Hand-over note, visit to the pool-equipment customer

The customer wants a pressure-side pool cleaner: a wheeled head that crawls over the pool floor, driven only by the return water from the filter pump, and keeps the leaves it picks up on board. His dealers look after pools under trees, where leaves clog the skimmer and the filter. Fine silt should be stirred up for the filter to catch.

He is a plastics moulder and wants 30,000 a year. His presses take pieces up to 320 x 220 mm in plan. His metal shop only cuts, turns and drills bar.

What he has already, and we must fit:
- 1.2 to 1.3 bar at the pool wall, at most 1.2 l/s, with a relief valve there to trim the pressure.
- His floating hose: corrugated, 34 mm outside, 29 mm bore, left-hand helix of 4.2 mm pitch. Hose, back-up valve and wall fitting are his.

What it must do:
- Travel at 0.2 to 0.35 m/s and wander over the whole floor. The owner must be able to trim its course by hand.
- Pass balled leaves 30 mm across, and hold a litre of them. Emptying needs no tools.
- Cross floor fittings that stand 10 mm proud, and stay upright.
- Pass between ladder and wall: 450 mm long and 240 mm wide at most, hoses and leaf store apart.
- Weigh no more than 3 kg dry, with the first length of hose.

What it must stand:
- A wheel jammed with the supply at full pressure.
- 50 N of pull on the hose, a 100 N hand on top, and 30 N upward on whatever sticks out when somebody grabs it.
- Chlorinated water, sand and full sun, season after season. It must drain when lifted out.

Dealers change wheels, bearings and other wearing parts themselves, with a screwdriver and pliers.

**Design reasoning**

**What the water can pay for**

Everything this head does comes out of one hose, so I start with a water budget. Hose and fittings should lose about 0.4 bar, an estimate still to be tested, which leaves some 0.85 bar in the head and a jet speed of √(2 × 85,000/1000) = 13 m/s. The structure I size at the full 1.3 bar.

Four jobs share the flow: driving the wheels, lifting leaves, pushing and stirring up silt. My nozzles come to 97 mm²: two of 3.2 mm for the turbine, two of 4.2 mm and one of 5 mm for suction, 4.8 mm for thrust and 4.4 mm at the tip of a whipping tail. With a discharge coefficient of 0.8 that is 97 × 13 × 0.8 = 1.0 l/s, inside the 1.2 l/s.

**A throat that leaves pass through**

A pump wheel in the suction passage would catch every twig, so water jets do the lifting. One nozzle in the middle of a 57 mm throat is simplest, but its 9 mm body leaves only about 24 mm on each side, and 30 mm has to pass. I put the jets at the edge instead: two behind and one in front, blowing upward. The feet of the clips that hold them leave 33.7 mm clear. Ramps below the jets lead debris past them. The front jet is fed through a soft tube and loses pressure there, so it gets the 5 mm bore.

Above the throat a straight tube, at least 58 mm in bore, leads to a mesh bag. The bag's section averages 48 cm² over the 0.24 m above its neck, so it holds about 1.1 l. Its rear edge opens with hook and loop tape.

**Three wheels, one shaft**

Four wheels on an uneven floor need suspension, or one hangs in the air. Three always stand, so I put one on the left and two in tandem on the right. Tyres of 180 mm roll over a 10 mm lip easily, and the belly sits 13 mm up, kept low for suction, which is still untested.

A thrust jet alone could push the head: 2 × 0.085 MPa × 18 mm² gives 3.1 N, about the drag I expect. Its speed would then fall to nothing wherever drag rose a little. So the thrust jet carries the drag, and driven wheels hold the speed.

At 30 rpm the tyres run at 0.28 m/s. The turbine should run near 960 rpm, a reduction of 32. In one stage with a 16-tooth pinion of module 0.8, the gear would be 411 mm across, longer than the cleaner's wheelbase. Two stages, 94/16 and 93/17, give 32.1. Both pairs add up to 110 teeth, so both centre distances are 44 mm and the turbine can turn loose on the drive shaft itself.

At 1.3 bar each nozzle pushes a stalled vane with 0.6 × 2 × 0.13 × 8.04 = 1.25 N, the flooded vanes taking up perhaps 60% of a free jet. Two of them at 32 mm radius, times 32.1 and 80% efficiency, give 2.1 N m at the shaft. At 0.85 bar that is 1.35 N m, and half of it at best power, or 7.5 N at the tread.

At stall the last gear mesh carries 2.1/0.0372 = 56 N. On a 6.3 mm face that is about 30 MPa at the tooth root, half of acetal's short-term yield of some 60 MPa. Hours in a jam add creep, which is still to be worked out.

The shaft crosses 90 mm above the floor, between the suction tube and the feed pipe's socket, with about 6 mm to one and 3 mm to the other. It is 5/16 inch stainless bar. The metal shop can't mill flats or splines, so three 3 mm cross pins tie the left wheel, the gear and a pulley to the shaft, which stays round in its bearings.

The right wheels lie 117 mm ahead of the shaft and 79 mm behind it. Gear trains over those distances need idlers and a housing against sand. Two XL toothed belts on 19-tooth pulleys do it with standard parts, and the wheel pulleys are moulded on the hubs. The axles sit in blocks that slide 2 mm each way to tension the belts. Teeth of 1 mm pitch under the blocks keep the setting.

**Staying upright, and wandering**

A 114 x 72 mm air-filled float rides high at the rear and displaces about 0.32 l. Against it I lay a 36 mm length of 31.75 mm stainless bar, 227 g, low at the right rear. I estimate 0.4 kg of weight under water, of which the rear wheel gets only some 60 g, and about 33 g with the float slid right out.

Nothing steers. The thrust jet turns on a ball, so that the owner can tilt it 12 degrees each way, a screw throttles the tail, and the float slides in 5 mm clicks. With the customer's back-up valve these make the path wander.

**Bringing the hose in**

The feed pipe stands in a moulded manifold on an O-ring. Pressure parts them with 0.13 × π × 15.15² = 94 N, so a bayonet locks the pipe by a 50 degree turn, and three screws tie it to the suction tube. On top, a bearing with plastic races lets the hose swivel. A long nose below the bearing runs in a narrow gap as the seal. It leaks a little, and no rubber drags on it.

Three soft tubes feed the front jet, the thrust jet and the tail. There are no electric cables; the only cord ties the bag to the hose.

**Materials and moulds**

At 30,000 a year every rigid plastic piece is injection moulded. What sees sun is mostly ASA, the inner frame and water chambers ABS. Gears, pulleys and wheels are acetal, since they run wet without grease. Tyres are TPU. The float is PP, welded from two halves. Shaft, axles and gear pin are 316 bar.

The shell splits 86 mm above the floor, so both halves draw straight. The two shells are the longest mouldings, at 277 x 153 mm. The body floods, and six slots in the belly drain it.

**Putting it together, and taking it apart**

Weight, manifold, front jet and tubes go into the base, and the clips slide down the throat's slots. On the bench the frame receives the suction tube, turbine, gears, shaft, axles, belts and wheels. Then it drops onto the base and takes four screws. Tail fitting, thrust jet and feed pipe follow. The top housing latches on the suction tube in front, and the rear cover holds it down behind with two screws. Float, hose, tail and bag come last.

For service, the hub caps pry off and every E-clip slides out sideways. The outer two cross pins slip out, so the belts and the bearings of shaft and wheels can be changed with the frame on a bench.

**Check against the note**

- Supply: 1.0 l/s calculated against 1.2; to be tested. The manifold's flat walls and welds still need a sum at 1.3 bar.
- Hose: met; the spigot is 29 mm, and a left-hand nut runs in the 4.2 mm corrugation.
- Speed: 0.28 m/s at 30 rpm, to be tested. It depends on churning in the turbine housing, and the relief valve sets it.
- Wandering over the whole floor: to be tested. Trimming by hand: jet and float move by hand, but how far they bend the course has to be measured.
- 30 mm leaves: not met yet. The jets leave 33.7 mm clear, but a ball must first squeeze under a belly 13 mm above the floor. The belly needs a channel over 30 mm high to the throat, worked out around the front jet and tested for the suction it costs. One litre: met, about 1.1 l. Emptying without tools: met.
- Fine silt: to be tested, by how wide the tail sweeps.
- 10 mm fittings: met, 13 mm under the belly.
- Staying upright: to be tested, because the rear wheel bears so lightly. With the float out it lifts once the thrust acts 0.32 × 196/3.1 = 20 mm above the drag. The drag's height has to be found, and the weight enlarged if need be.
- Size: met, 410 mm long with the float right out and the front axle fully forward, and 214 mm wide.
- Mass: to be weighed; I estimate about 2.55 kg against 3 kg.
- Jammed wheel: not met yet. There is no slip clutch, so one belt can take the whole torque, 2.1/0.01536 = 137 N, where handbooks allow a standard XL belt of this width some 30 N. The transfer pulley needs one, at the cost of a part; its slipping torque has to be worked out between what the right wheels need and what one belt stands. A jammed left wheel bypasses it and loads the gears, hence their creep sum.
- 50 N on the hose: to be tested. With the water's push the swivel's plastic bearing sees about 107 N, to be compared with its maker's axial rating.
- 100 N on top: to be tested.
- 30 N upward: to be tested. The float's stem is the longest lever: lifted at the float's tip when it is right out, the stem sees 30 × 162 mm at the pipe, or about 23 MPa. It is worse off where its grip ribs begin and it is thinner: 30 × 115 mm makes about 28 MPa there. ASA yields at some 45 MPa, but the sharp rib roots can double the stress. They and the stem's foot need a radius and a new sum.
- Chlorine, sand and sun: to be tested, acetal in heavily dosed water first. Wheels, float and the other acetal and PP pieces in the sun need UV-stabilised grades, and the E-clips and lock washers 316 instead of 301, which pits sooner. Draining: met for the shell, by the slots. The manifold, the gear housing, pockets in the frame and the hollows of the ramps keep a little water until the head is tipped. Each needs a drain hole at its lowest point; the manifold's has to be sized, since it takes water from the jets.
- Presses and metal shop: met, 277 x 153 mm against 320 x 220, and bar only cut, turned and drilled.
- Service tools: missed in part. Wheels, tyres, belts, tail and the bearings of wheels and shaft come out with screwdriver and pliers. The swivel's bearing is welded in and is changed with the feed pipe. Those of the turbine and the middle gear sit flush in blind seats and are changed with the piece around them. These two seats need holes in their floors, through which a screwdriver pushes the bearing out. To the customer: may his dealers change swivel and feed pipe as one spare?

**Still to be drawn**

None of these changes is in the model that follows yet.
- Release waits for the clutch, the leaf channel, the drain holes, the push-out holes, the stem's radii and the new material grades.
- It also waits for the customer's answer on the swivel.

design.py (build123d, millimetres) builds the pieces and their assembly, and ends with product, the parts list, where each made piece names the folder of its shop programs. Its other words: bodies: what moves as one, the first standing still; joins: how the copies of a body hold; joints: a tree, each at 0 in the pose drawn; holds_by: the pair that keeps a setting, or hand, or load; flexible: thin and springy; stops: copies that meet at the end of a range; couples: gears, screws, belts and cables; rolls: how it runs on the floor; cables: drawn only; order: each copy with the way it comes from, and how far; show: about six seconds of the product at work; comes_out: pulls right out; slack: loose by nature, but captive; along: threaded on before the wire is fixed; flexes: a piece that bends as the hinge; in_place: wound, tied or threaded where it sits; yearly: how many are made in a year; spec: the ratings, loads, sizes and flows of such a product; turn: leaves its place by turning; drives: what moves each axis; tools: tool points with their payload. Part 1 of 3:

FILE: design.py
"""Three-wheeled pressure-side pool cleaner. Forward is -y; the single wheel runs on +x."""
import functools
import math

from build123d import *


# ---- General
WALL = 2.5
DRAFT = 0.6
SHUT_OFF = 4  # lean of the edges along which the two halves of a mould meet
CORNER_R, ROOT_R = 1.2, 0.6  # inside corners between walls, and at the roots of ribs
SCREW_D, SCREW_SHORT, SCREW_LONG = 4.2, 13, 19
PILOT_D, CLEAR_D, BOSS_D = 3.3, 4.5, 9
SHAFT_D, LEAD_IN = 7.938, 0.5  # 5/16 inch bright bar, a slip fit in the bearings
DRIVE_PIN_D, DRIVE_PIN_L = 3, 16  # ISO 2338 pins across the drive shaft, each captive in the slot of its hub
DRIVE_PIN_HOLES = (3.1, 2.98, 3.1)  # the gear's pin is pressed in on the bench; the outer two slip out, so that the bearings can be changed
CLIP_D, CLIP_T, GROOVE_D, GROOVE_W, SHAFT_END = 12, 0.7, 6, 0.8, 1.5  # DIN 6799 size 6
BEARING_D, BEARING_W, BEARING_BORE, RACE_D, SEAT_D = 22, 7, 8, 12.4, 21.9
SWIVEL_BEARING_D, SWIVEL_BEARING_BORE, SWIVEL_BEARING_W, SWIVEL_BEARING_Z = 42, 30, 7, -2.2  # bearing 6806 with plastic races
SWIVEL_FLOOR, SWIVEL_NOSE, SWIVEL_BORE_R, SWIVEL_PLAY = -6, -26, 12.25, 0.1
SHIELD_W = 5.9
TUBE_D, TUBE_BORE, TUBE_BEND_R, BARB_L, BARB_BORE, BARB_GRIP = 12.7, 7.9, 22, 17, 6, 15  # 5/16 x 1/2 inch soft tube
TAIL_BORE = 9.5  # 3/8 x 1/2 inch soft tube

# ---- Wheels and belts
TYRE_R, TYRE_W, TYRE_LIP_R, RIM_R, RIM_W = 90, 29, 78.5, 87.75, 23.4
AXLE_Z = TYRE_R
LEFT_X, RIGHT_X = 94.5, -90.5  # middle of the tyres
SHAFT_Y = 20
BELT_PITCH, BELT_W, BELT_T, PULLEY_TEETH = 5.08, 6.35, 1.3, 19  # XL belt section
LONG_BELT_TEETH, SHORT_BELT_TEETH = 65, 50
BELT_CORD, FLUTE_DEPTH, FLUTE_FLOOR, FLUTE_FLANK = 0.254, 1.65, 1.32, 25  # XL pulley to ISO 5294: the pitch line above its tips, and its groove
PULLEY_R = PULLEY_TEETH * BELT_PITCH / math.tau - BELT_CORD
FRONT_Y = SHAFT_Y - (LONG_BELT_TEETH - PULLEY_TEETH) * BELT_PITCH / 2
REAR_Y = SHAFT_Y + (SHORT_BELT_TEETH - PULLEY_TEETH) * BELT_PITCH / 2
PULLEY_X, PULLEY_W, PULLEY_HUB, DIVIDER_T, NOTCH_FLOOR, NOTCH_HALF = -54.1, 16.2, 14.6, 1.2, 14.5, 4.5
SHORT_BELT_X, DIVIDER_X, LONG_BELT_X = -55.8, -62.3, -63.7
BELTS_X = DIVIDER_X - DIVIDER_T / 2  # between the two belts the drafted pulleys have the standard's size
DOME = [(18.2, 9), (33, 8.3), (50, 6.2), (65, 3), (75, 0)]  # radius, height of the wheel's face
WEB, HUB_FACE, HUB_WAIST, HUB_END, LEFT_HUB_END, SWIRL_TOP = 2.2, 6, -14, -35.6, -12.9, 11.8
SWIRL_FOOT = [(-68, 42), (-61, 27), (-43, 21), (-20, 26), (4, 40), (23, 50), (44, 53), (66, 46)]
SWIRL_CREST = [(-68, 39), (-57, 20), (-34, 15), (-10, 22), (11, 37), (29, 47), (48, 49), (66, 43)]
SWIRL_TURNS = {"left": 105, "front": 35, "rear": 72}
CAP_D, CAP_SEAT_D, CAP_BEAD = 34, 32, 0.4  # the seat leaves room to slide an E-clip in from the side
RIM_VENTS, RIM_VENT_L = 6, 8

# ---- Turbine and gears
MODULE, SHIFT, BACKLASH = 0.8, 0.3, 0.24
TURBINE_TEETH, COMPOUND_TEETH, PINION_TEETH, GEAR_TEETH = 16, 94, 17, 93
PIN_Y = SHAFT_Y - MODULE * (TURBINE_TEETH + COMPOUND_TEETH) / 2
TURBINE_R, VANE_ROOT_R, VANE_TIP_Z, VANES, JET_R = 38, 26, -3, 20, 32
TURBINE_X, COMPOUND_X, GEAR_X = 43.4, 54.4, 62.2
CASE_X0, CASE_X1, CASE_WALL, CASE_R, CASE_STEP_X, CASE_CORNER_R = 37.6, 72.2, 1.4, 43, 57, 2.1
POD_X0, POD_X1 = 51.8, 66
CATCH_Y, CATCH_Z, CATCH_W = 24, 99.5, 7
CASE_TAB_X0, CASE_TAB_X1, CASE_TAB_T, SADDLE_GAP, CASE_WINDOW_Z = 54, 64, 2, 0.6, 14

# ---- Shells
SEAM_Z, HULL_RIGHT, HULL_LEFT, TAIL_Y = 86, -74.5, 78.5, 144
HULL_X = (-80, -40, 0, 40, 84)  # stations of the rows below, each from nose to tail as (y, z)
HOOD = (
    ((-133, 86), (-131, 97), (-122, 106), (-100, 112), (-60, 120), (0, 132), (60, 137), (110, 132), (155, 120)),
    ((-130, 86), (-127, 103), (-116, 120), (-95, 131), (-58, 141), (0, 149), (60, 156), (110, 157), (155, 150)),
    ((-118, 86), (-115, 108), (-106, 129), (-88, 144), (-54, 154), (0, 161), (60, 165), (110, 166), (155, 161)),
    ((-98, 86), (-96, 106), (-88, 126), (-72, 141), (-44, 152), (0, 159), (60, 163), (110, 163), (155, 156)),
    ((-70, 86), (-67, 97), (-59, 108), (-45, 119), (-24, 128), (10, 137), (60, 139), (110, 130), (155, 115)))
BELLY = (
    ((-133, 86), (-130, 67), (-120, 48), (-100, 32), (-64, 19), (0, 15), (55, 23), (108, 37), (155, 66)),
    ((-130, 86), (-126, 64), (-115, 43), (-94, 27), (-59, 16), (0, 13), (55, 20), (108, 31), (155, 58)),
    ((-118, 86), (-114, 63), (-103, 41), (-84, 25), (-53, 15), (2, 13), (55, 19), (108, 29), (155, 56)),
    ((-98, 86), (-94, 62), (-84, 40), (-68, 24), (-42, 15), (8, 13), (57, 20), (108, 32), (155, 60)),
    ((-70, 86), (-66, 62), (-58, 41), (-45, 26), (-24, 17), (16, 15), (60, 24), (108, 42), (155, 70)))
HULL_STEPS = (0, 1, 2, 3.1, 4.7, 7, 9.6, 11.8, 13.8)
HOOD_PLAN = ((HULL_RIGHT, -150), (HULL_LEFT, -150), (HULL_LEFT, 90), (24, 128), (-24, 132), (HULL_RIGHT, 124))
BELLY_PLAN = (*HOOD_PLAN[:3], (30.3, 123.6), (28.5, TAIL_Y), (-28.5, TAIL_Y), (-29.6, 131.1), HOOD_PLAN[-1])
FIN_PLAN = ((0, -102), (12, -97), (26, -80), (39, -52), (44, -15), (42, 30), (37, 67), (32, 105), (28, 152))
FIN_TOP = ((67, 244), (35, 245), (0, 241), (-30, 229), (-56, 212), (-78, 190), (-93, 168), (-108, 142))
SCOOP = ((67, 244), (69, 227), (75, 208), (86, 193), (103, 183), (124, 179), (152, 177))
FIN_LEAN, FIN_EDGE_R, FIN_FOOT_R, HOOD_EDGE_R = 5, 3.5, 5, 5
HATCH = ((24.5, 26), (24.5, 67), (19.6, 152))  # half of the opening under the rear cover
HUB_NOTCH_R, BOSS_NOTCH_R = 19.2, 15
FLAP_Z, FLAP_HALF, SPOT_FACE, SHOULDER_Y, SHOULDER_Z = 140, 26, 0.4, 136, 174.3
FINGER_Y, FINGER_TOP, FINGER_TAPER, FORK_Y, FORK_R = 27.2, 244.9, 3, 46.5, 16.3  # the rear cover's fingers beside the feed pipe
TAIL_ROOM_Y = 129.5  # where the base narrows to its tail
LIP_INSET, LIP_H, LIP_PLAY = 1.45, 2.5, 0.15  # the base's tongue inside the top housing
DRAINS, DRAIN_L, DRAIN_W = ((-54, -8), (-47, -8), (-30, 22), (30, 22), (47, -8), (54, -8)), 26, 3

# ---- Vacuum tube, feed pipe, float
THROAT_Y, THROAT_R, THROAT_WAIST_Z, THROAT_TOP = -23, 28.5, 28, 92
TUBE_FOOT, TUBE_RING_Z, TUBE_TOP, TUBE_R = 78, 122, 268, 32.5
LATCH_Z0, LATCH_Z1, LATCH_HALF, LEDGE_Z = 210.5, 246, 12, 210.35
SILL_GAP, LATCH_REACH, LATCH_SLOPE = 0.6, 2.9, 20  # the catch's underside rises toward its tip, and so takes up the scatter of the shells' heights
PRONG_Z, BAND_TOP, COLLAR_TOP, NECK_R = 262, 288, 320, 29.1
LUG_Y, LUG_Z, LUG_T = 19.5, (142, 182, 222), 3
PIPE_Y, PIPE_R, SOCKET_TOP, PIPE_FOOT = 44, 15, 125, 110
BAYONET_R, BAYONET_Z, BAYONET_HALF, BAYONET_TURN = 19.4, 120.5, 7, 50  # locks the feed pipe to the manifold against the pressure
BEND, SWIVEL_REACH, SWIVEL_R, SWIVEL_TURN = 23.5, 35, 23, 52
PIPE_KINK_Z, ELBOW_KINK, SPIGOT_L, ELBOW_R = 240, 21, 58, 14.5
STEM_Z, STEM_R, STEM_RIB_R, STEM_RIBS_Y, STEM_END = 228, 6.5, 6.1, 106, 134
STEM_RING_Y, STEM_RING_BORE, STEM_RING_CORD = 130, 10, 2  # the ring that clicks between the beads of the float's socket
FLOAT_STEP, FLOAT_STEPS, FLOAT_BEAD = 5, 4, 0.28
FLOAT_SOCKET_R, FLOAT_MOUTH_L, FLOAT_LEAD_ANGLE = 6.5, 3, 17  # lead-in for the stem's ring, to ISO 3601-2
FLOAT_Y, FLOAT_HALF, FLOAT_R, FLOAT_WALL = 144, 57, 36, 2

# ---- Frame
DECK_Z0, DECK_Z1, FRAME_TOP, UPRIGHT_TOP, WELL_Z = 81.5, 84, 105, 172, 54
FRAME_RIGHT, FRAME_INNER, FRAME_LEFT = -48.5, 35, 75
RIGHT_BEARING_X, LEFT_BEARING_X, BEARING_BOSS_R = -53.5, 73.5, 14
WELLS = ((-8, -92), (44, -52), (-37, 63), (51, 80))
BLOCK_X, BLOCK_L, BLOCK_T, BLOCK_SCREW_X, BLOCK_SCREW_Y = -48.9, 23, 4.5, -38, 13.5
BLOCK_HALF, BLOCK_TRAVEL = 17, 2  # the foot clears the frame's end walls over the belts' whole take-up
RACK_X0, RACK_X1, RACK_PITCH, RACK_H = -35, -32.2, 1, 0.5  # teeth between deck and axle block, which keep the belts' tension
THRUST_Z, THRUST_SCREW_X, THRUST_BALL_Y, THRUST_BARB_Y = 158, 14, 137.1, 105
BALL_R, BALL_FLAT = 8, 7.6
KEEPER_X, KEEPER_Y0, KEEPER_Y1, KEEPER_TOP, KEEPER_TURN = 14, 127.8, 132, 160.3, 50  # ribs behind which the thrust socket's ears turn
TAIL_Z, TAIL_SCREW_Z, TAIL_BARB_Y, TAIL_VALVE_Y, TAIL_END_Y = 120, 15, 122, 156, 186
VALVE_BOSS, VALVE_BOSS_D, VALVE_SCREW_L, VALVE_STROKE, VALVE_PITCH = 14, 10, 16, 5, 0.8  # M5
PLATE_Y = 140.8  # inner face of the upright at the deck
WEIGHT_D, WEIGHT_L, WEIGHT_AT = 31.75, 36, (-62, 94, 51)  # under water it balances the float, so that all three wheels bear

# ---- Manifold and jets
DUCT_Z0, DUCT_Z, DUCT_Z1, DUCT_WALL, TONGUE_HALF, PLINTH_Z = 32, 39, 46, 2, 12, 51  # the chambers and their ports
VENTURI_R, VENTURI_X, VENTURI_TOP, TONGUE_R = 22.5, 7, 66, 17  # the jets leave 34 mm of the throat clear
REAR_NOZZLE_D, FRONT_NOZZLE_D = 4.2, 5  # the front jet is fed through a tube, and is wider so that the three flow evenly
MANIFOLD_PLAN = ((-12, THROAT_Y + TONGUE_R), (12, THROAT_Y + TONGUE_R), (12, 23), (52, 23), (52, 60), (20, 66), (-21, 66), (-21, 23), (-12, 23))
FRONT_JET_PLAN = ((-12, -71), (12, -71), (12, THROAT_Y - TONGUE_R), (-12, THROAT_Y - TONGUE_R))
REAR_PORT_X, FRONT_PORT_Y, TURBINE_JET_X, TURBINE_JET_TOP, TURBINE_JET_GAP, TURBINE_JET_D = 9, -63, 45.5, 62, 30, 3.2
RETAINER_HALF, RETAINER_LIP, RETAINER_PLAY = 15.5, 1.8, 0.1  # the jet retainers fork over the edges of the throat's slots
PEGS, STAYS = ((-10, 56), (40, 44)), ((18, 35), (18, 53))  # the stays are welded to the plate against the pressure

# ---- Hose, bag, tail
HOSE_R, HOSE_ROOT_R, HOSE_PITCH, HOSE_START, HOSE_STRAIGHT = 17, 15.4, 4.2, 36, 100
HOSE_RISE = ((84, 416), (95, 461), (104, 508), (109, 554), (111, 615))  # reach from the elbow, height
NUT_AT, NUT_L, NUT_RIBS, THREAD_AT, CUFF_TURNS = 32, 16, 16, 37.5, 4
TIE_AT, TIE_L, TIE_GAP, TIE_EYE_TURN, TIE_CLIP_TURN = 67, 32, 158, -120, 68
CLOTH, BINDING_T, BINDING_W, CLOSURE_T, CLOSURE_W = 0.8, 0.5, 8, 1, 16
NECK_FOOT, HEM_W, HEM_T = 292, 8, 0.9
CHUTE_SEAM, TUCK_DEPTH, TUCK_W = ((8, 340), (34, 450)), 0.4, 14  # the stitched line behind the inlet
BAG = ((321, -52.2, 6.2, 29.2), (336, -50, 4, 25), (350, -53, 12, 22), (359, -56, 47, 20), (371, -61, 80, 20), (390, -67, 85, 22), (412, -72, 91, 23),
       (440, -75, 98, 24), (485, -73, 109, 21), (522, -68, 119, 17), (548, -57, 126, 13), (564, -36, 130, 7), (574, -6, 126, 0.05))  # height, front, rear, half thickness of its room
BAG_FRONT = [(152, 583), (100, 584), (50, 585), (0, 585), (-38, 577), (-66, 555), (-79, 523), (-84, 485), (-86, 440), (-83, 412), (-77, 387), (-67, 358), (-60, 338), (-56, 323)]  # edges of the cloth
BAG_FOOT = [(10, 323), (14, 334), (24, 342), (52, 348), (94, 355)]
TAIL_ARCH = ((14, 233, 116), (36, 259, 108), (66, 272, 94), (102, 265, 76))
TAIL_RINGS = (((138, 238, 56), (7, -7, -4)), ((200, 146, 15), (2, -10, -1)), ((197, 46, 14.5), (-2, -10, 0)), ((166, -65, 14.5), (-3, -10, 0)),
              ((132, -137, 14.5), (-7, -8, 0)), ((46, -189, 15), (-10, -2, 0)), ((-38, -204, 24.5), (-10, -4, 1)))  # place, heading
RING_D, RING_W, BEAD_D, BEAD_L, BEAD_GAP, TAIL_STRAIGHT = 29, 10, 19, 12, 15, 21
SCRUBBER_D, SCRUBBER_BORE, SCRUBBER_L, SCRUBBER_AT, TAIL_TIP_AT = 52, 10, 58, 20, 72

ALONG_X = Plane.YZ  # a piece's z lies along the product's x
REARWARD = Plane(origin=(0, 0, 0), x_dir=(1, 0, 0), z_dir=(0, 1, 0))
SWIVEL = Pos(0, PIPE_Y, PIPE_KINK_Z) * Rot(-BEND, 0, 0) * Pos(0, 0, SWIVEL_REACH)
ELBOW = SWIVEL * Rot(0, 0, -SWIVEL_TURN)
SPIGOT = ELBOW * Pos(0, 0, ELBOW_KINK) * Rot(-BEND, 0, 0)
LOW = (Align.CENTER, Align.CENTER, Align.MIN)


# ---------------------------------------------------------------- Sketch and feature helpers
def lean(height, angle=DRAFT):
    return height * math.tan(math.radians(angle))


def polar(r, degrees):
    return r * math.cos(math.radians(degrees)), r * math.sin(math.radians(degrees))


def outline(*runs):
    """A closed face through points; a list of points among them is a smooth curve, and a point's third number is the radius of its corner."""
    ends = [(r[0], r[-1]) if isinstance(r, list) else (r[:2], r[:2]) for r in runs]
    with BuildSketch() as face:
        with BuildLine():
            for run, (_, end), (start, _) in zip(runs, ends, ends[1:] + ends[:1]):
                if isinstance(run, list):
                    Spline(*run)
                if math.dist(end, start) > 1e-6:
                    Line(end, start)
        make_face()
        for x, y, radius in (r for r in runs if isinstance(r, tuple) and len(r) == 3):
            fillet(face.vertices().sort_by_distance((x, y))[0], radius)
    return face.sketch


def rounded(points, radius):
    with BuildSketch() as face:
        Polygon(*points, align=None)
        fillet(face.vertices(), radius)
    return face.sketch


def disc(d, at=(0, 0)):
    return Pos(*at) * Face(Wire.make_circle(d / 2))


def oblong(x0, x1, y0, y1):
    return outline((x0, y0), (x1, y0), (x1, y1), (x0, y1))


def slot(length, width, at=(0, 0), angle=0):
    with BuildSketch() as face:
        with Locations(at):
            SlotOverall(length, width, rotation=angle)
    return face.sketch


def turned(*profile, on=Plane.XY, mode=Mode.ADD):
    """Revolves a profile of (radius, height) about the z axis of a plane."""
    on = Plane(on) if isinstance(on, Location) else on
    return revolve(Plane(on.origin, on.x_dir, -on.y_dir) * outline(*profile), Axis(on.origin, on.z_dir), mode=mode)


def raised(face, start, end, taper=0, on=Plane.XY, mode=Mode.ADD):
    """Extrudes a face between two levels of a plane; with a taper it narrows toward the end."""
    return extrude(on.offset(start) * face, amount=abs(end - start), dir=on.z_dir * math.copysign(1, end - start), taper=taper, mode=mode)


def pocket(face, mouth, floor, taper, radius):
    """Cuts a pocket along z that narrows toward its floor, and rounds the floor's edge."""
    with BuildPart(mode=Mode.PRIVATE) as room:
        raised(face, floor, mouth, -taper)
        fillet(room.edges().filter_by_position(Axis.Z, floor - 0.01, floor + 0.01), radius)
    add(room.part, mode=Mode.SUBTRACT)


def normals(points):
    """Unit normals to the right of a run of points."""
    out = []
    for k, point in enumerate(points):
        before, here, after = Vector(*points[max(k - 1, 0)]), Vector(*point), Vector(*points[min(k + 1, len(points) - 1)])
        way = sum((v.normalized() / v.length for v in (here - before, after - here) if v.length), Vector()).normalized()
        out.append((way.Y, -way.X))
    return out


def beside(points, gap):
    return [(p[0] + gap * n[0], p[1] + gap * n[1]) for p, n in zip(points, normals(points))]


def mirrored(half):
    return [*half, *((-x, y) for x, y in reversed(half))]


def shaft_bore(z0, z1, play=0.1):
    """Cuts the bore for a shaft along z, with a lead-in at each end."""
    r = (SHAFT_D + play) / 2
    turned((0, z0), (r + LEAD_IN, z0), (r, z0 + LEAD_IN), (r, z1 - LEAD_IN), (r + LEAD_IN, z1), (0, z1), mode=Mode.SUBTRACT)


def add_pin_boss(start, end):
    raised(slot(DRIVE_PIN_L + 5, DRIVE_PIN_D + 4.6), start, end, DRAFT)


def pin_slot(mouth, floor, mode=Mode.SUBTRACT):
    """The slot in a hub by which a cross pin drives it; its closed ends keep the pin in."""
    x, y = DRIVE_PIN_L / 2 + 0.35, DRIVE_PIN_D / 2 + 0.12
    return raised(oblong(-x, x, -y, y), mouth, floor, DRAFT, mode=mode)


def rack(count):
    """A row of teeth that stands on a plane, seen along the teeth."""
    half = count * RACK_PITCH / 2
    return outline((-half, -0.3), (half, -0.3), *((half - k * RACK_PITCH / 2, RACK_H * (k % 2)) for k in range(2 * count + 1)))


def gear_outline(teeth, shift, phase=0):
    """Involute teeth of 20 degrees; phase turns them by that share of a pitch."""
    pitch_r, pressure = MODULE * teeth / 2, math.radians(20)
    base, root, tip = pitch_r * math.cos(pressure), pitch_r - MODULE * (1.25 - shift), pitch_r + MODULE * (1 + shift)
    involute = lambda a: math.tan(a) - a
    thick = MODULE * (math.pi / 2 + 2 * shift * math.tan(pressure)) - BACKLASH / 2
    half = lambda r: math.degrees(thick / 2 / pitch_r + involute(pressure) - involute(math.acos(min(base / r, 1))))
    radii = (max(base, root), (max(base, root) + tip) / 2, tip)
    edges = []
    for k in range(teeth):
        middle, step = 360 * (k + phase) / teeth, 360 / teeth
        up, down = [polar(r, middle - half(r)) for r in radii], [polar(r, middle + half(r)) for r in radii[::-1]]
        gap = [down[-1], polar(root, middle + half(root)), polar(root, middle + step - half(root)), polar(radii[0], middle + step - half(root))]
        edges += [Edge.make_three_point_arc(*up), Edge.make_line(up[-1], down[0]), Edge.make_three_point_arc(*down)]
        edges += [Edge.make_line(a, b) for a, b in zip(gap, gap[1:]) if math.dist(a, b) > 1e-6]
    return Face(Wire(edges))


def pulley_outline(grow):
    """An XL pulley to ISO 5294, grown all round for draft or play."""
    floor = FLUTE_FLOOR / 2 - lean(grow, (90 - FLUTE_FLANK) / 2)
    mouth = floor + lean(FLUTE_DEPTH, FLUTE_FLANK)
    tip = math.sqrt((PULLEY_R + grow) ** 2 - mouth ** 2)
    groove = ((tip, -mouth), (tip - FLUTE_DEPTH, -floor), (tip - FLUTE_DEPTH, floor), (tip, mouth))
    return outline(*(tuple(Vector(*p).rotate(Axis.Z, 360 * (k + 0.5) / PULLEY_TEETH))[:2] for k in range(PULLEY_TEETH) for p in groove))


def add_barb(on, bore=TUBE_BORE):
    """A barb for a soft tube, standing on a plane."""
    r = bore / 2 + 0.2
    turned((0, -1), (r, -1), (r, BARB_L - 6.2), (r + 0.4, BARB_L - 6), (r - 0.3, BARB_L), (0, BARB_L), on=on)


def barb_bore(on, depth, mode=Mode.SUBTRACT):
    """The passage of a barb, down to a depth behind its foot."""
    r = BARB_BORE / 2
    return turned((0, -depth), (r - lean(BARB_L + depth), -depth), (r, BARB_L), (r, BARB_L + 1), (0, BARB_L + 1), on=on, mode=mode)


def port(origin, way):
    return Plane(origin=origin, z_dir=way)


# ---------------------------------------------------------------- Shells
def hull(rows, plan, up, inset):
    """The hood (up = 1) or the belly (up = -1), as a solid that lies by inset inside the skin."""
    with BuildPart() as body:
        for k, (x, row) in enumerate(zip(HULL_X, rows)):
            a, b, points = max(k - 1, 0), min(k + 1, len(rows) - 1), []
            for i, (p, n) in enumerate(zip(row, normals(row))):
                slope = sum((rows[b][i][j] - rows[a][i][j]) * n[j] for j in (0, 1)) / (HULL_X[b] - HULL_X[a])
                gap = up * inset * math.hypot(1, slope)
                points.append(Vector(p[0] + gap * n[0], p[1] + gap * n[1]))
            points[0] = Vector(points[0].X, SEAM_Z - up * (inset > 0))
            with BuildSketch(Plane.YZ.offset(x)):
                with BuildLine():
                    add(Edge.make_spline(points, [Vector(0.8, up * 18), (points[-1] - points[-2]) / 2], parameters=list(HULL_STEPS), scale=False))
                    Polyline(points[-1], (points[-1].X, points[0].Y), points[0])
                make_face()
        loft()
        with BuildSketch(mode=Mode.PRIVATE) as sides:
            Polygon(*plan, align=None)
            if inset:
                offset(amount=-inset, kind=Kind.INTERSECTION)
            fillet([v for v in sides.vertices() if abs(v.X) > 50 and v.Y > 0], 9 - inset)
        raised(sides.sketch, SEAM_Z - 2 * up, SEAM_Z + 90 * up, 1.5, mode=Mode.INTERSECT)
        boxes = [(e, e.bounding_box()) for e in body.edges()]
        upright = lambda b: b.size.Y < 10 and b.size.X < 10 and b.size.Z > 12
        fillet([e for e, b in boxes if b.size.Z > 0.01 and not upright(b) and (up > 0 or b.size.Y > 100)], HOOD_EDGE_R - inset)
    return body.part


def fin(inset):
    """The dorsal fin round the vacuum tube, with the scoop for the float."""
    with BuildPart() as body:
        for z, draw_in in ((SEAM_Z - (inset > 0), inset), (250, inset + FIN_LEAN)):
            side = [(0, FIN_PLAN[0][1] + draw_in), *beside(FIN_PLAN, -draw_in)[1:]]
            with BuildSketch(Plane.XY.offset(z)):
                add(outline([(-x, y) for x, y in side[:0:-1]] + side))
        loft()
        ridge = (SCOOP[0][0] - inset, SCOOP[0][1] - inset)
        top, scoop = [ridge, *beside(FIN_TOP, -inset)[1:]], [ridge, *beside(SCOOP, inset)[1:]]
        side_view = outline(top[::-1], scoop, (scoop[-1][0], 80), (top[-1][0], 80))
        raised(side_view, -60, 60, on=ALONG_X, mode=Mode.INTERSECT)
        split(bisect_by=REARWARD.offset(TAIL_Y + 2 * (inset > 0)), keep=Keep.BOTTOM)
        boxes = [(e, e.bounding_box()) for e in body.edges()]
        fillet([e for e, b in boxes if b.min.Z > 130 and b.max.Z > 200 and b.size.Y > 20], FIN_EDGE_R - inset)
    return body.part


@functools.cache
def top_body(inset):
    hood, crest = hull(HOOD, HOOD_PLAN, 1, inset), fin(inset)
    with BuildPart() as body:
        add(hood)
        add(crest)
        if not inset:
            fillet(max(new_edges(hood, crest, combined=body.part), key=lambda e: e.length), FIN_FOOT_R)
    return body.part


@functools.cache
def base_body(inset):
    return hull(BELLY, BELLY_PLAN, -1, inset)


NOTCHES = ((FRONT_Y, HUB_NOTCH_R, -82, -69.5), (REAR_Y, HUB_NOTCH_R, -82, -69.5), (SHAFT_Y, BOSS_NOTCH_R, 73.5, 86))


def top_openings(mode):
    """The holes for the vacuum tube, the rear cover and the three hubs."""
    cuts = [raised(disc(2 * TUBE_R + 3.4, (0, THROAT_Y)), 195, 256, 0.8, mode=mode), raised(outline(*mirrored(HATCH)), 170, 256, 0.7, mode=mode)]
    for y, r, x0, x1 in NOTCHES:
        with BuildSketch(mode=Mode.PRIVATE) as arch:
            with BuildLine():
                top = ThreePointArc(polar(r, 3), (0, r), polar(r, 177))
                Polyline(top @ 1, (-r - lean(10, SHUT_OFF), -10), (r + lean(10, SHUT_OFF), -10), top @ 0)
            make_face()
        cuts.append(raised(Pos(y, AXLE_Z) * arch.sketch, x0, x1, on=ALONG_X, mode=mode))
    return cuts


def latch_ledge(mode):
    """The flat on which the vacuum tube's latch bears."""
    return raised(oblong(-LATCH_HALF - 0.4, LATCH_HALF + 0.4, THROAT_Y - 40, THROAT_Y), LEDGE_Z, LEDGE_Z + 10, -1, mode=mode)


def latch_sill():
    """Plan of the sill that carries the ledge up to the vacuum tube."""
    with BuildSketch() as face:
        with Locations((0, THROAT_Y)):
            Circle(TUBE_R + 2.5)
            Circle(TUBE_R + SILL_GAP, mode=Mode.SUBTRACT)
            Rectangle(2 * LATCH_HALF + 4, 50, align=(Align.CENTER, Align.MAX), mode=Mode.INTERSECT)
    return face.sketch


def seam_plan(inset, gap):
    """What lies by inset inside the seam of the shells, less the tail and the gates, which it clears by a gap."""
    with BuildSketch() as face:
        add(Pos(0, 0, -SEAM_Z) * base_body(inset).split(Plane.XY.offset(SEAM_Z), Keep.BOTTOM).faces().sort_by(Axis.Z)[-1])
        add(oblong(-36 - gap, 38 + gap, 100, TAIL_Y), mode=Mode.SUBTRACT)
        add(oblong(HULL_RIGHT, HULL_RIGHT + 8, SHAFT_Y - 14 - gap, SHAFT_Y + 14 + gap), mode=Mode.SUBTRACT)
    return face.sketch


def seam_rebate(mode):
    return raised(seam_plan(LIP_INSET - LIP_PLAY, 0), SEAM_Z, SEAM_Z + LIP_H + 0.3, mode=mode)


def make_top_housing():
    """Located all round by the base's tongue; held down by the latch in front and by the rear cover's shoulders behind."""
    with BuildPart() as part:
        add(top_body(0))
        add(top_body(WALL), mode=Mode.SUBTRACT)
        top_openings(Mode.SUBTRACT)
        raised(latch_sill(), LEDGE_Z + 0.5, LEDGE_Z - 4.5, DRAFT)
        latch_ledge(Mode.SUBTRACT)
        shoulder_seats(Mode.SUBTRACT)
        seam_rebate(Mode.SUBTRACT)
    return part.part


def shoulder_seats(mode):
    return raised(oblong(-40, 40, SHOULDER_Y - 0.3, TAIL_Y + 10), SHOULDER_Z, SHOULDER_Z + 10, -SHUT_OFF, mode=mode)


def cover_underside():
    """The rear cover's inner line in side view, from the tips of its fingers to the foot of its flap."""
    ridge = (SCOOP[0][0] - WALL, SCOOP[0][1] - WALL)
    return (FINGER_Y, ridge[1] + lean(ridge[0] - FINGER_Y, FINGER_TAPER)), [ridge, *beside(SCOOP, WALL)[1:-1], (TAIL_Y, 174.8)], (TAIL_Y, FLAP_Z)


def cover_fork(mode):
    """The gap between the cover's fingers, which pass the feed pipe."""
    arc = [tuple(Vector(0, FORK_Y) + polar(FORK_R, a))[:2] for a in range(10, 171, 20)]
    half = arc[0][0] + lean(arc[0][1] - 20, FINGER_TAPER)
    return raised(outline((-half, 20), (half, 20), arc), 238, 250, mode=mode)


def make_rear_cover():
    tip, under, foot = cover_underside()
    with BuildPart() as part:
        raised(outline(tip, under, (TAIL_Y + WALL, under[-1][1]), [(TAIL_Y + WALL, 177.2), *SCOOP[-2::-1]], (FINGER_Y, FINGER_TOP)), -30, 30, on=ALONG_X)
        raised(outline(*mirrored(((23.5, 20), (23.1, 67), (19.3, 152)))), 130, 250, mode=Mode.INTERSECT)
        with BuildSketch(REARWARD.offset(TAIL_Y)) as flap:
            add(oblong(-FLAP_HALF, FLAP_HALF, -under[-1][1], -FLAP_Z))
            fillet(flap.vertices().group_by(Axis.Y)[-1], 3)
        extrude(amount=WALL)
        shoulders = outline((SHOULDER_Y, SHOULDER_Z + 0.1), (TAIL_Y + WALL, SHOULDER_Z - 0.05), (TAIL_Y + WALL, 177.2), (SHOULDER_Y, 178.1))
        raised(shoulders, -FLAP_HALF, FLAP_HALF, on=ALONG_X)
        cover_fork(Mode.SUBTRACT)
        for d, x, z in cover_holes():
            raised(disc(d, (x, -z)), 152, 60 if z > 200 else 140, 1, on=REARWARD, mode=Mode.SUBTRACT)
        for s in (1, -1):
            raised(disc(8.4, (s * THRUST_SCREW_X, -THRUST_Z)), TAIL_Y + WALL, TAIL_Y + WALL - SPOT_FACE, on=REARWARD, mode=Mode.SUBTRACT)
    return part.part


def cover_holes():
    return (2 * STEM_R + 8, 0, STEM_Z), (19, 0, THRUST_Z), *((CLEAR_D + 0.3, s * THRUST_SCREW_X, THRUST_Z) for s in (1, -1))


THROAT = Plane.XY.shift_origin((0, THROAT_Y, 0))
BELL = [(40, 11), (34, 15), (30, 21), (THROAT_R, THROAT_WAIST_Z)]


def throat_slot():
    """The two slots in which the jets and their retainers stand, seen from behind."""
    half, floor = TONGUE_HALF + 0.2, DUCT_Z0 - DUCT_WALL
    return outline(*mirrored(((half, -floor), (half + lean(70), -floor - 70))))


def throat_wall():
    return (THROAT_R, THROAT_WAIST_Z), (THROAT_R + 0.7, THROAT_TOP), (THROAT_R + 2.4, THROAT_TOP), (THROAT_R + 3.1, THROAT_WAIST_Z)


def base_notches(mode):
    return [raised(disc(2 * r, (y, AXLE_Z)), x0, x1, on=ALONG_X, mode=mode) for y, r, x0, x1 in NOTCHES]


def ramp(side, wall):
    """The ramp that leads debris past the jets on one side of the throat, or with a wall the hollow in it."""
    floor = DUCT_Z0 - DUCT_WALL
    levels = ((17, 33, 34, 5), (THROAT_WAIST_Z, TONGUE_R, 31, TONGUE_HALF), (floor, TONGUE_R + 0.1, 31, TONGUE_HALF - 0.1))  # height, inner and outer reach, half width
    if wall:
        levels = ((22, 28.3, 29.4, 4.5), (floor + 1, TONGUE_R + 1, 29.6, 9))
    with BuildPart() as body:
        for z, near, far, half in levels:
            with BuildSketch(THROAT.offset(z)):
                add(rounded(((-half, side * near), (half, side * near), (half, side * far), (-half, side * far))[::side], min(4 - wall, (far - near) / 2.2)))
        loft(ruled=True)
    return body.part


def drain_slots(mode):
    return [raised(slot(DRAIN_L, DRAIN_W, at, 90), 22, 10, 1, mode=mode) for at in DRAINS]


def make_base():
    x0, y0, z0 = WEIGHT_AT
    floor = DUCT_Z0 - DUCT_WALL
    with BuildPart() as fittings:
        turned((0, 8), (44, 8), [(42, 13.5), (36, 17), (32.8, 22), throat_wall()[3]], throat_wall()[2], (0, THROAT_TOP), on=THROAT)
        raised(throat_slot(), -70, 20, on=REARWARD, mode=Mode.SUBTRACT)
        for at in WELLS:
            raised(disc(BOSS_D + 0.4, at), 8, WELL_Z, DRAFT)
        for at in PEGS:
            raised(disc(8.4, at), 8, floor, DRAFT)
        raised(oblong(-10, 10, -69, -67), 8, floor, DRAFT)
        for x in (x0 + 10, x0 + WEIGHT_L - 10):  # cradle of the weight
            raised(oblong(x - 1.2, x + 1.2, y0 - WEIGHT_D / 2 - 3, y0 + WEIGHT_D / 2 + 3), 8, z0 - 2, DRAFT)
        for x in (x0 - 1.6, x0 + WEIGHT_L + 1.6):
            raised(oblong(x - 1.2, x + 1.2, y0 - 8, y0 + 8), 8, z0 - 2, DRAFT)
        raised(disc(WEIGHT_D + 0.1, (y0, z0)), x0 - 0.4, x0 + WEIGHT_L + 0.4, on=ALONG_X, mode=Mode.SUBTRACT)
        for x, row in zip(HULL_X[1:4], BELLY[1:4]):
            raised(oblong(x - 1.1, x + 1.1, row[0][0] - 3, row[0][0] + 6.6), 50, SEAM_Z, DRAFT)
        add(base_body(WALL / 2), mode=Mode.INTERSECT)
        raised(oblong(-60, 60, -70, 30), SEAM_Z, THROAT_TOP + 5, mode=Mode.SUBTRACT)
        turned((0, SEAM_Z - 5), (THROAT_R + 2.4 + 0.7 * 11 / 64, SEAM_Z - 5), throat_wall()[2], (0, THROAT_TOP), on=THROAT)
        raised(throat_slot(), -70, 20, on=REARWARD, mode=Mode.SUBTRACT)
    tail_room, main_room = base_body(WALL).split(REARWARD.offset(TAIL_ROOM_Y), Keep.BOTH)
    with BuildPart() as tail:
        add(tail_room)
        fillet([e for e in tail.edges() if e.center().Y > TAIL_ROOM_Y + 1 and e.center().Z < SEAM_Z], CORNER_R)
    with BuildPart() as part:
        add(base_body(0))
        fillet([e for e in part.edges() if e.bounding_box().size.Z > 30 and 120 < e.center().Y < 135 and abs(e.center().X) < 32], CORNER_R)
        add(main_room, mode=Mode.SUBTRACT)
        add(tail.part, mode=Mode.SUBTRACT)
        for fitting in fittings.solids():
            add(fitting)
            fillet([e for e in part.edges(Select.NEW) if e.center().Z < SEAM_Z - 1], CORNER_R if fitting.bounding_box().max.Z > SEAM_Z + 1 else ROOT_R)
        raised(seam_plan(LIP_INSET, 0.5) - seam_plan(WALL - 0.05, 0), SEAM_Z, SEAM_Z + LIP_H)
        turned((0, 8), (BELL[0][0], 8), BELL, throat_wall()[1], (THROAT_R + 0.7, THROAT_TOP + 1), (0, THROAT_TOP + 1), on=THROAT, mode=Mode.SUBTRACT)
        for side in (1, -1):
            add(ramp(side, 0))
            add(ramp(side, 2), mode=Mode.SUBTRACT)
        drain_slots(Mode.SUBTRACT)
        for at, depth in zip(WELLS, (22, 32, 28, 24)):
            raised(disc(PILOT_D + 0.15, at), WELL_Z, WELL_Z - depth, DRAFT, mode=Mode.SUBTRACT)
        for at in PEGS:
            raised(disc(4.1, at), floor, floor - 7, mode=Mode.SUBTRACT)
        base_notches(Mode.SUBTRACT)
    return part.part


def make_weight():
    with BuildPart() as part:
        Cylinder(WEIGHT_D / 2, WEIGHT_L, align=LOW)
    return part.part


# ---------------------------------------------------------------- Frame
def plate_y(z):
    """The inner face of the upright, which leans by its draft."""
    return PLATE_Y + lean(z - DECK_Z1)


def upright_holes():
    """The holes of the rear upright, as seen from behind with z negated."""
    with BuildSketch() as holes:
        with Locations((0, -THRUST_Z), (0, -TAIL_Z)):
            Circle(6.7)
        with Locations((0, -TAIL_Z)):
            Rectangle(VALVE_BOSS + 0.5, VALVE_BOSS_D + 0.8, align=(Align.MIN, Align.CENTER))
        with Locations(*((s * THRUST_SCREW_X, -THRUST_Z) for s in (1, -1)), *((0, -TAIL_Z + s * TAIL_SCREW_Z) for s in (1, -1))):
            Circle(CLEAR_D / 2)
    return holes.sketch


def side_holes(side, mode):
    """The bearing seat and the holes that a side core forms in the frame."""
    on = ALONG_X.shift_origin((0, SHAFT_Y, AXLE_Z))
    if side < 0:
        x = RIGHT_BEARING_X
        return [turned((0, x - 2), (SEAT_D / 2 + 0.4, x - 2), (SEAT_D / 2 + 0.4, x), (SEAT_D / 2, x + 0.5), (SEAT_D / 2, x + BEARING_W), (9, x + BEARING_W), (9, -43), (0, -43), on=on, mode=mode)]
    x = LEFT_BEARING_X + BEARING_W
    cuts = [turned((0, x + 2), (SEAT_D / 2 + 0.4, x + 2), (SEAT_D / 2 + 0.4, x), (SEAT_D / 2, x - 0.5), (SEAT_D / 2, LEFT_BEARING_X), (9, LEFT_BEARING_X), (9, 71), (SHAFT_D / 2 + 0.6, 71), (SHAFT_D / 2 + 0.6, FRAME_INNER - 1), (0, FRAME_INNER - 1), on=on, mode=mode),
            raised(disc(SHAFT_D + 0.1, (PIN_Y, AXLE_Z)), FRAME_INNER - 1, x, on=ALONG_X, mode=mode)]
    for s in (1, -1):
        y = SHAFT_Y + s * CATCH_Y
        cuts.append(raised(oblong(y - CATCH_W / 2 - 0.5, y + CATCH_W / 2 + 0.5, CATCH_Z - 4.5, CATCH_Z + 0.1), FRAME_INNER - 1, x, on=ALONG_X, mode=mode))
    return cuts


def make_frame():
    right, inner, left, seat_floor = FRAME_RIGHT + WALL, FRAME_INNER + 2.3, FRAME_LEFT - WALL, RIGHT_BEARING_X + BEARING_W + 2
    plan = ((FRAME_RIGHT, -122), (-42, -122), (-26, -119), (0, -110), (40, -90), (FRAME_LEFT, -66), (FRAME_LEFT, 84), (22.8, 120, CORNER_R), (22.8, TAIL_Y + 2), (-22.8, TAIL_Y + 2), (-22.8, 123, CORNER_R), (FRAME_RIGHT, 123))
    bays = (((right, -119), (-26.6, -116.5), (-1, -107.7), (FRAME_INNER, -89.7), (FRAME_INNER, 91), (-22, 91), (-22, 120.5), (right, 120.5)),
            ((inner, -88.7), (left, -64.7), (left, 64), (inner, 64)),
            ((inner, 66.5), (left, 66.5), (left, 82.7), (inner, 107)),
            ((-19.5, 93.5), (FRAME_INNER, 93.5), (FRAME_INNER, 108.5), (19.5, 118.5), (19.5, PLATE_Y), (-19.5, PLATE_Y)))
    with BuildPart() as part:
        raised(outline(*plan), DECK_Z0, UPRIGHT_TOP, DRAFT)
        raised(outline((-130, FRAME_TOP), (121, FRAME_TOP), (124, UPRIGHT_TOP + 1), (-130, UPRIGHT_TOP + 1)), -60, 90, on=ALONG_X, mode=Mode.SUBTRACT)
        raised(outline((-60, 100), (-22.1, 100), (-22.1, 124.6), (-60, 124.6)), FRAME_TOP, UPRIGHT_TOP + 1, -DRAFT, mode=Mode.SUBTRACT)
        on = ALONG_X.shift_origin((0, SHAFT_Y, AXLE_Z))
        for face, foot in ((RIGHT_BEARING_X, seat_floor), (LEFT_BEARING_X + BEARING_W, left)):
            turned((0, face), (BEARING_BOSS_R - 0.3, face), (BEARING_BOSS_R, foot + math.copysign(0.3, face)), (0, foot), on=on)
        for bay in bays:
            pocket(rounded(bay, 1.5), UPRIGHT_TOP + 1 if bay is bays[-1] else FRAME_TOP + 1, DECK_Z1, DRAFT, CORNER_R)
        raised(outline((-130, AXLE_Z - 2), (-62, AXLE_Z - 2), (-42, FRAME_TOP + 1), (-130, FRAME_TOP + 1)), inner + 4, 90, on=ALONG_X, mode=Mode.SUBTRACT)
        raised(oblong(right - 1, seat_floor, SHAFT_Y - 12.5, SHAFT_Y + 12.5), DECK_Z1 - 0.5, FRAME_TOP - 2, DRAFT)  # floor of the right bearing's seat
        split(bisect_by=REARWARD.offset(TAIL_Y), keep=Keep.BOTTOM)
        raised(oblong(-30, 30, PLATE_Y + 0.4, TAIL_Y + 1), DECK_Z0 - 1, SEAM_Z + 0.1, mode=Mode.SUBTRACT)
        # Notches for the axle blocks and the turbine housing's rear tab, and for the tail barb's tube and the drive gear's hub on their way in
        for y in (FRONT_Y, REAR_Y):
            raised(oblong(FRAME_RIGHT - 1, right + 2, y - 9.5, y + 9.5), DECK_Z1, FRAME_TOP + 1, -3, mode=Mode.SUBTRACT)
        raised(oblong(CASE_TAB_X0 - 0.4, CASE_TAB_X1 + 0.4, 63, 67.5), AXLE_Z - CASE_TAB_T, FRAME_TOP + 1, -1, mode=Mode.SUBTRACT)
        raised(oblong(-7, 7, 82, 99), DECK_Z0, FRAME_TOP + 1, -3, mode=Mode.SUBTRACT)
        raised(oblong(left - 1, LEFT_BEARING_X + 0.2, SHAFT_Y - 7, SHAFT_Y + 7), AXLE_Z, FRAME_TOP + 1, -DRAFT, mode=Mode.SUBTRACT)
        for x, y in WELLS:
            turned((0, WELL_Z), (6.5, WELL_Z), (6.9, DECK_Z0, CORNER_R), (8.2, DECK_Z0), (8.2, DECK_Z0 + 0.5), (0, DECK_Z0 + 0.5), on=Pos(x, y, 0))
            turned((0, WELL_Z - 1), (CLEAR_D / 2, WELL_Z - 1), (CLEAR_D / 2, WELL_Z + WALL), (4.6, WELL_Z + WALL), (5, DECK_Z1 + 1), (0, DECK_Z1 + 1), on=Pos(x, y, 0), mode=Mode.SUBTRACT)
        # Openings of the deck
        with BuildSketch(mode=Mode.PRIVATE) as openings:
            with Locations((0, THROAT_Y)):
                Circle(FRAME_INNER - 0.3)
            with Locations((0, -51)):
                Circle(24)
            add(rounded(((-36, 24), (36, 24), (26, 62), (0, 92), (-26, 62)), 9))
            add(oblong(-10, 5, 5, 30))
            add(rounded(((-17, 96), (17, 96), (17, KEEPER_Y0 - 1), (-17, KEEPER_Y0 - 1)), 5))
            add(rounded(((-11, 115), (11, 115), (11, 138), (-11, 138)), 5))
            add(oblong(inner + 0.1, left - 0.1, SHAFT_Y - CASE_R - 0.3, SHAFT_Y + CASE_R + 0.3))
            add(oblong(POD_X1, left - 0.1, PIN_Y - 9, 0))
            add(oblong(POD_X0 - 0.3, POD_X1 + 0.3, PIN_Y - CASE_R - 0.3, 0))
        raised(openings.sketch, DECK_Z0 - CORNER_R, DECK_Z1 + CORNER_R, mode=Mode.SUBTRACT)
        pod_end = PIN_Y - CASE_R - 0.4
        raised(oblong(CASE_TAB_X0 - 4, left - 3, pod_end - 3.4, pod_end), DECK_Z1 - 0.5, AXLE_Z - CASE_TAB_T, DRAFT)  # seat of the turbine housing's front tab
        for x0, x1 in ((KEEPER_X, 21.2), (-21.2, -KEEPER_X)):
            raised(oblong(x0, x1, KEEPER_Y0, KEEPER_Y1), DECK_Z1 - 0.5, KEEPER_TOP, DRAFT)
            fillet(part.edges(Select.NEW), ROOT_R)
        for y in (FRONT_Y, REAR_Y):
            raised(Pos(y, DECK_Z1) * rack(30), RACK_X0, RACK_X1, on=ALONG_X)
        for x, y in block_screws():
            with BuildPart(mode=Mode.PRIVATE) as boss:
                raised(oblong(FRAME_RIGHT + 1, -19, y - 1, y + 1), DECK_Z0 + 0.5, 71, DRAFT)
                raised(disc(BOSS_D, (x, y)), DECK_Z0 + 0.5, 68, DRAFT)
                fillet(boss.edges(Select.NEW).filter_by(lambda e: e.length > 5), CORNER_R)
            add(boss.part)
            fillet(part.edges(Select.NEW), ROOT_R)
            raised(disc(PILOT_D + 0.15, (x, y)), DECK_Z1 + 1, 67, DRAFT, mode=Mode.SUBTRACT)
        raised(oblong(-36, -27, WEIGHT_AT[1] - 1, WEIGHT_AT[1] + 1), DECK_Z0 + 0.5, WEIGHT_AT[2] + WEIGHT_D / 2 + 0.3, DRAFT)  # holds the weight down
        raised(upright_holes(), PLATE_Y - 1, TAIL_Y + 1, on=REARWARD, mode=Mode.SUBTRACT)
        for side in (1, -1):
            side_holes(side, Mode.SUBTRACT)
    return part.part


def block_screws():
    return [(BLOCK_SCREW_X, y + s * BLOCK_SCREW_Y) for y in (FRONT_Y, REAR_Y) for s in (1, -1)]

def make_axle_block():
    """Its origin lies under the axle, at the outer face. The open slots tension the belt by 2 mm each way, a tooth of the deck at a time."""
    high, screw_x = AXLE_Z - DECK_Z1, BLOCK_SCREW_X - BLOCK_X
    with BuildPart() as part:
        raised(rounded(((5, -BLOCK_HALF), (18, -BLOCK_HALF), (BLOCK_L - 0.5, -9), (BLOCK_L - 0.5, 9), (18, BLOCK_HALF), (5, BLOCK_HALF)), 1.5), 0, BLOCK_T, 2)
        with BuildSketch(ALONG_X) as saddle:
            with BuildLine():
                top = ThreePointArc(Vector(0, high) + polar(6.4, 3), (0, high + 6.4), Vector(0, high) + polar(6.4, 177))
                Polyline(top @ 1, (-6.7, 0), (6.7, 0), top @ 0)
            make_face()
        extrude(amount=BLOCK_L)
        for x in (6, 20):
            raised(outline((-9, BLOCK_T - 1), (9, BLOCK_T - 1), (4, BLOCK_T + 5), (-4, BLOCK_T + 5)), x - 0.8, x + 0.8, on=ALONG_X)
        for s in (1, -1):
            raised(slot(CLEAR_D + 2 * (BLOCK_HALF - BLOCK_SCREW_Y + BLOCK_TRAVEL), CLEAR_D, (screw_x, s * BLOCK_HALF), 90), -1, BLOCK_T + 1, -1, mode=Mode.SUBTRACT)
        r = (SHAFT_D - 0.06) / 2
        turned((0, 0), (r + LEAD_IN, 0), (r, LEAD_IN), (r, BLOCK_L), (0, BLOCK_L), on=ALONG_X.shift_origin((0, 0, high)), mode=Mode.SUBTRACT)
        block_teeth(Mode.SUBTRACT)
    return part.part


def block_teeth(mode):
    return raised(rack(36), RACK_X0 - 0.3 - BLOCK_X, RACK_X1 + 0.3 - BLOCK_X, on=ALONG_X, mode=mode)


# ---------------------------------------------------------------- Shafts
OUTER_CLIP = HUB_FACE + 0.25  # from the middle of a tyre
SHAFT_GROOVES = (PULLEY_X - PULLEY_HUB - 0.1 - GROOVE_W, RIGHT_BEARING_X - 0.3 - GROOVE_W, LEFT_BEARING_X + BEARING_W, LEFT_X + OUTER_CLIP)
SHAFT_X0, SHAFT_X1 = SHAFT_GROOVES[0] - SHAFT_END, SHAFT_GROOVES[-1] + GROOVE_W + SHAFT_END
DRIVE_PIN_X = (PULLEY_X - 3.3, GEAR_X + 4.8, LEFT_X + LEFT_HUB_END + 3)  # pulley, gear and wheel; the shaft stays round in all its bearings
AXLE_GROOVES = (RIGHT_X - OUTER_CLIP - GROOVE_W, BLOCK_X + BLOCK_L)
AXLE_X0, AXLE_X1 = AXLE_GROOVES[0] - SHAFT_END, AXLE_GROOVES[1] + GROOVE_W + SHAFT_END
PIN_GROOVES = (FRAME_INNER + 2.3, COMPOUND_X - GROOVE_W)
CHAMFER = 0.7


def grooved_bar(x0, x1, grooves):
    """A bar from z = 0, with its ends chamfered and grooves for E-clips."""
    with BuildPart() as bar:
        Cylinder(SHAFT_D / 2, x1 - x0, align=LOW)
        chamfer(bar.edges().filter_by(GeomType.CIRCLE), CHAMFER)
        for x in grooves:
            z = x - x0
            turned((GROOVE_D / 2, z), (SHAFT_D, z), (SHAFT_D, z + GROOVE_W), (GROOVE_D / 2, z + GROOVE_W), mode=Mode.SUBTRACT)
    return bar.part


def make_drive_shaft():
    with BuildPart() as part:
        add(grooved_bar(SHAFT_X0, SHAFT_X1, SHAFT_GROOVES))
        for x, d in zip(DRIVE_PIN_X, DRIVE_PIN_HOLES):
            raised(disc(d, (0, x - SHAFT_X0)), -SHAFT_D, SHAFT_D, on=ALONG_X, mode=Mode.SUBTRACT)
    return part.part


def make_axle():
    return grooved_bar(AXLE_X0, AXLE_X1, AXLE_GROOVES)


def make_gear_pin():
    return grooved_bar(FRAME_INNER, FRAME_LEFT, PIN_GROOVES)


def make_bearing_shield():
    bore = SHAFT_D / 2 + 0.1
    with BuildPart() as part:
        turned((bore, 0), (5.9, 0), (6, SHIELD_W - 1.9), (10.5, SHIELD_W - 1.9), (10.5, SHIELD_W - 0.5), (6, SHIELD_W - 0.5), (6, SHIELD_W), (bore + 0.4, SHIELD_W), (bore + 0.07, SHIELD_W - 0.4))
    return part.part


# ---------------------------------------------------------------- Turbine and gears
def bearing_seat():
    """A seat from z = 0, with a lead-in and a floor that clears the inner ring."""
    r = SEAT_D / 2
    turned((0, -1), (r + 0.4, -1), (r + 0.4, 0), (r, 0.5), (r, BEARING_W), (9, BEARING_W), (9, BEARING_W + 0.4), (0, BEARING_W + 0.4), mode=Mode.SUBTRACT)


def pinion_journal(end):
    """The bore behind a bearing seat. Under the pinion it closes to a wet plain journal, so that the tooth force lies between two supports."""
    r = SHAFT_D / 2 + 0.08
    turned((0, 0), (r + 0.5, 0), (r + 0.3, end - 7.5), (r, end - 6.5), (r, end - 0.4), (r + 0.4, end), (0, end), mode=Mode.SUBTRACT)


TURBINE_PINION, TURBINE_END = (COMPOUND_X - 0.6 - TURBINE_X, GEAR_X - 0.5 - TURBINE_X), GEAR_X - 0.2 - TURBINE_X
COMPOUND_END = FRAME_LEFT - WALL - 0.2 - COMPOUND_X


def make_turbine():
    """Its origin is the open face of its bearing seat."""
    back, (pinion, pinion_end) = BEARING_W + 2.2, TURBINE_PINION
    next_vane = lambda x, y: tuple(Vector(x, y).rotate(Axis.Z, 360 / VANES))[:2]
    bucket = outline((VANE_ROOT_R + 0.2, 0.65, 1.5), (TURBINE_R + 3, 1.35), next_vane(TURBINE_R + 3, 0), (*next_vane(VANE_ROOT_R + 0.2, -1.5), 1.5))  # the room between two vanes
    with BuildPart() as part:
        turned((0, 0), (13.2, 0), (13.4, BEARING_W, CORNER_R), (VANE_ROOT_R - 2, BEARING_W, CORNER_R), (VANE_ROOT_R - 1.8, VANE_TIP_Z), (TURBINE_R - 0.2, VANE_TIP_Z),
               (TURBINE_R, BEARING_W), (TURBINE_R, back), (8.2, back), (7.6, pinion), (0, pinion))
        for k in range(VANES):
            pocket(Rot(0, 0, 360 * k / VANES) * bucket, VANE_TIP_Z - 1, BEARING_W, DRAFT, CORNER_R)
        raised(gear_outline(TURBINE_TEETH, SHIFT, 0.5), pinion, pinion_end)
        raised(disc(11), pinion_end, TURBINE_END)
        bearing_seat()
        pinion_journal(TURBINE_END)
    return part.part


def gear_web(teeth, hub_r, z0, z1):
    """Cores a gear out from both faces, leaving a web and six ribs."""
    rim, middle = MODULE * teeth / 2 - 3.6, (z0 + z1) / 2
    with BuildSketch(mode=Mode.PRIVATE) as pockets:
        Circle(rim)
        Circle(hub_r, mode=Mode.SUBTRACT)
        for angle in (0, 60, 120):
            Rectangle(2 * rim + 2, 1.4, rotation=angle, mode=Mode.SUBTRACT)
    raised(pockets.sketch, z0 - 1, middle - 1, mode=Mode.SUBTRACT)
    raised(pockets.sketch, middle + 1, z1 + 1, mode=Mode.SUBTRACT)


def make_compound_gear():
    """Its origin is the open face of its bearing seat."""
    with BuildPart() as part:
        raised(gear_outline(COMPOUND_TEETH, -SHIFT), 0, BEARING_W)
        gear_web(COMPOUND_TEETH, 13.5, 0, BEARING_W)
        turned((0, BEARING_W), (13.5, BEARING_W), (13.2, BEARING_W + 2.1), (0, BEARING_W + 2.1))
        raised(gear_outline(PINION_TEETH, SHIFT), BEARING_W + 2.1, BEARING_W + 10)
        raised(disc(11.8), BEARING_W + 10, COMPOUND_END, 5)
        bearing_seat()
        pinion_journal(COMPOUND_END)
    return part.part


GEAR_FACE, GEAR_HUB = (1.6, 7.9), LEFT_BEARING_X - 0.1 - GEAR_X


def make_drive_gear():
    """Its origin is the inner end of its hub."""
    with BuildPart() as part:
        raised(gear_outline(GEAR_TEETH, -SHIFT), *GEAR_FACE)
        gear_web(GEAR_TEETH, 6.9, *GEAR_FACE)
        turned((0, 0), (6.3, 0), (6.5, GEAR_FACE[0]), (6.5, GEAR_FACE[1]), (6.1, GEAR_HUB), (0, GEAR_HUB))
        for face in (0, GEAR_FACE[1]):
            add_pin_boss(sum(GEAR_FACE) / 2, face)
        shaft_bore(0, GEAR_HUB)
        gear_slot(Mode.SUBTRACT)
    return part.part


def gear_slot(mode):
    return pin_slot(GEAR_HUB, DRIVE_PIN_X[1] - GEAR_X - DRIVE_PIN_D / 2 - 0.5, mode)


CASE_DRUMS = ((0, CASE_R - 1.6, CASE_X0, CASE_X1 - 4), (0, CASE_R, CASE_STEP_X, CASE_X1), (PIN_Y - SHAFT_Y, CASE_R, POD_X0, POD_X1))
SADDLES = ((51.3, 0, TURBINE_R), (66.5, 0, MODULE * (GEAR_TEETH / 2 + 1 - SHIFT)), (57.5, PIN_Y - SHAFT_Y, MODULE * (COMPOUND_TEETH / 2 + 1 - SHIFT)))  # x, y, tip radius


def case_drum(y, r, x0, x1, up, inset):
    x0, x1, slope, rim = x0 + inset, x1 - inset, lean(r + 1), up * (inset > 0)
    with BuildPart() as drum:
        raised(outline((x0, rim), (x1, rim), (x1 - slope, -up * (r + 1)), (x0 + slope, -up * (r + 1))), -100, 60, on=REARWARD)
        raised(Pos(y, 0) * Rot(0, 0, -90 * up) * disc(2 * (r - inset)), x0 - 1, x1 + 1, on=ALONG_X, mode=Mode.INTERSECT)
        fillet([e for e in drum.edges() if e.bounding_box().size.Z > 1 and e.bounding_box().size.X < 2], CASE_CORNER_R - inset)
    return drum.part


def case_drums(up, inset):
    """Half drums over the turbine, the drive gear and the compound gear; the drive shaft is the x axis."""
    return [case_drum(*sizes, up, inset) for sizes in CASE_DRUMS]


def case_openings(up, mode):
    """Half holes for the shafts."""
    cuts = [raised(disc(13), CASE_X0 - 1, CASE_X0 + 3, on=ALONG_X, mode=mode), raised(disc(13.8), CASE_X1 - 3, CASE_X1 + 1, on=ALONG_X, mode=mode),
            raised(disc(14.4, (PIN_Y - SHAFT_Y, 0)), CASE_X0 - 1, POD_X0 + 3, on=ALONG_X, mode=mode), raised(disc(21, (PIN_Y - SHAFT_Y, 0)), POD_X1 - 3, CASE_X1 + 1, on=ALONG_X, mode=mode)]
    if up < 0:  # lets the gear's cross pin in
        cuts.append(raised(oblong(-DRIVE_PIN_L / 2 - 1, DRIVE_PIN_L / 2 + 1, -2.2, 1), CASE_X1 - 3, CASE_X1 + 1, on=ALONG_X, mode=mode))
    return cuts
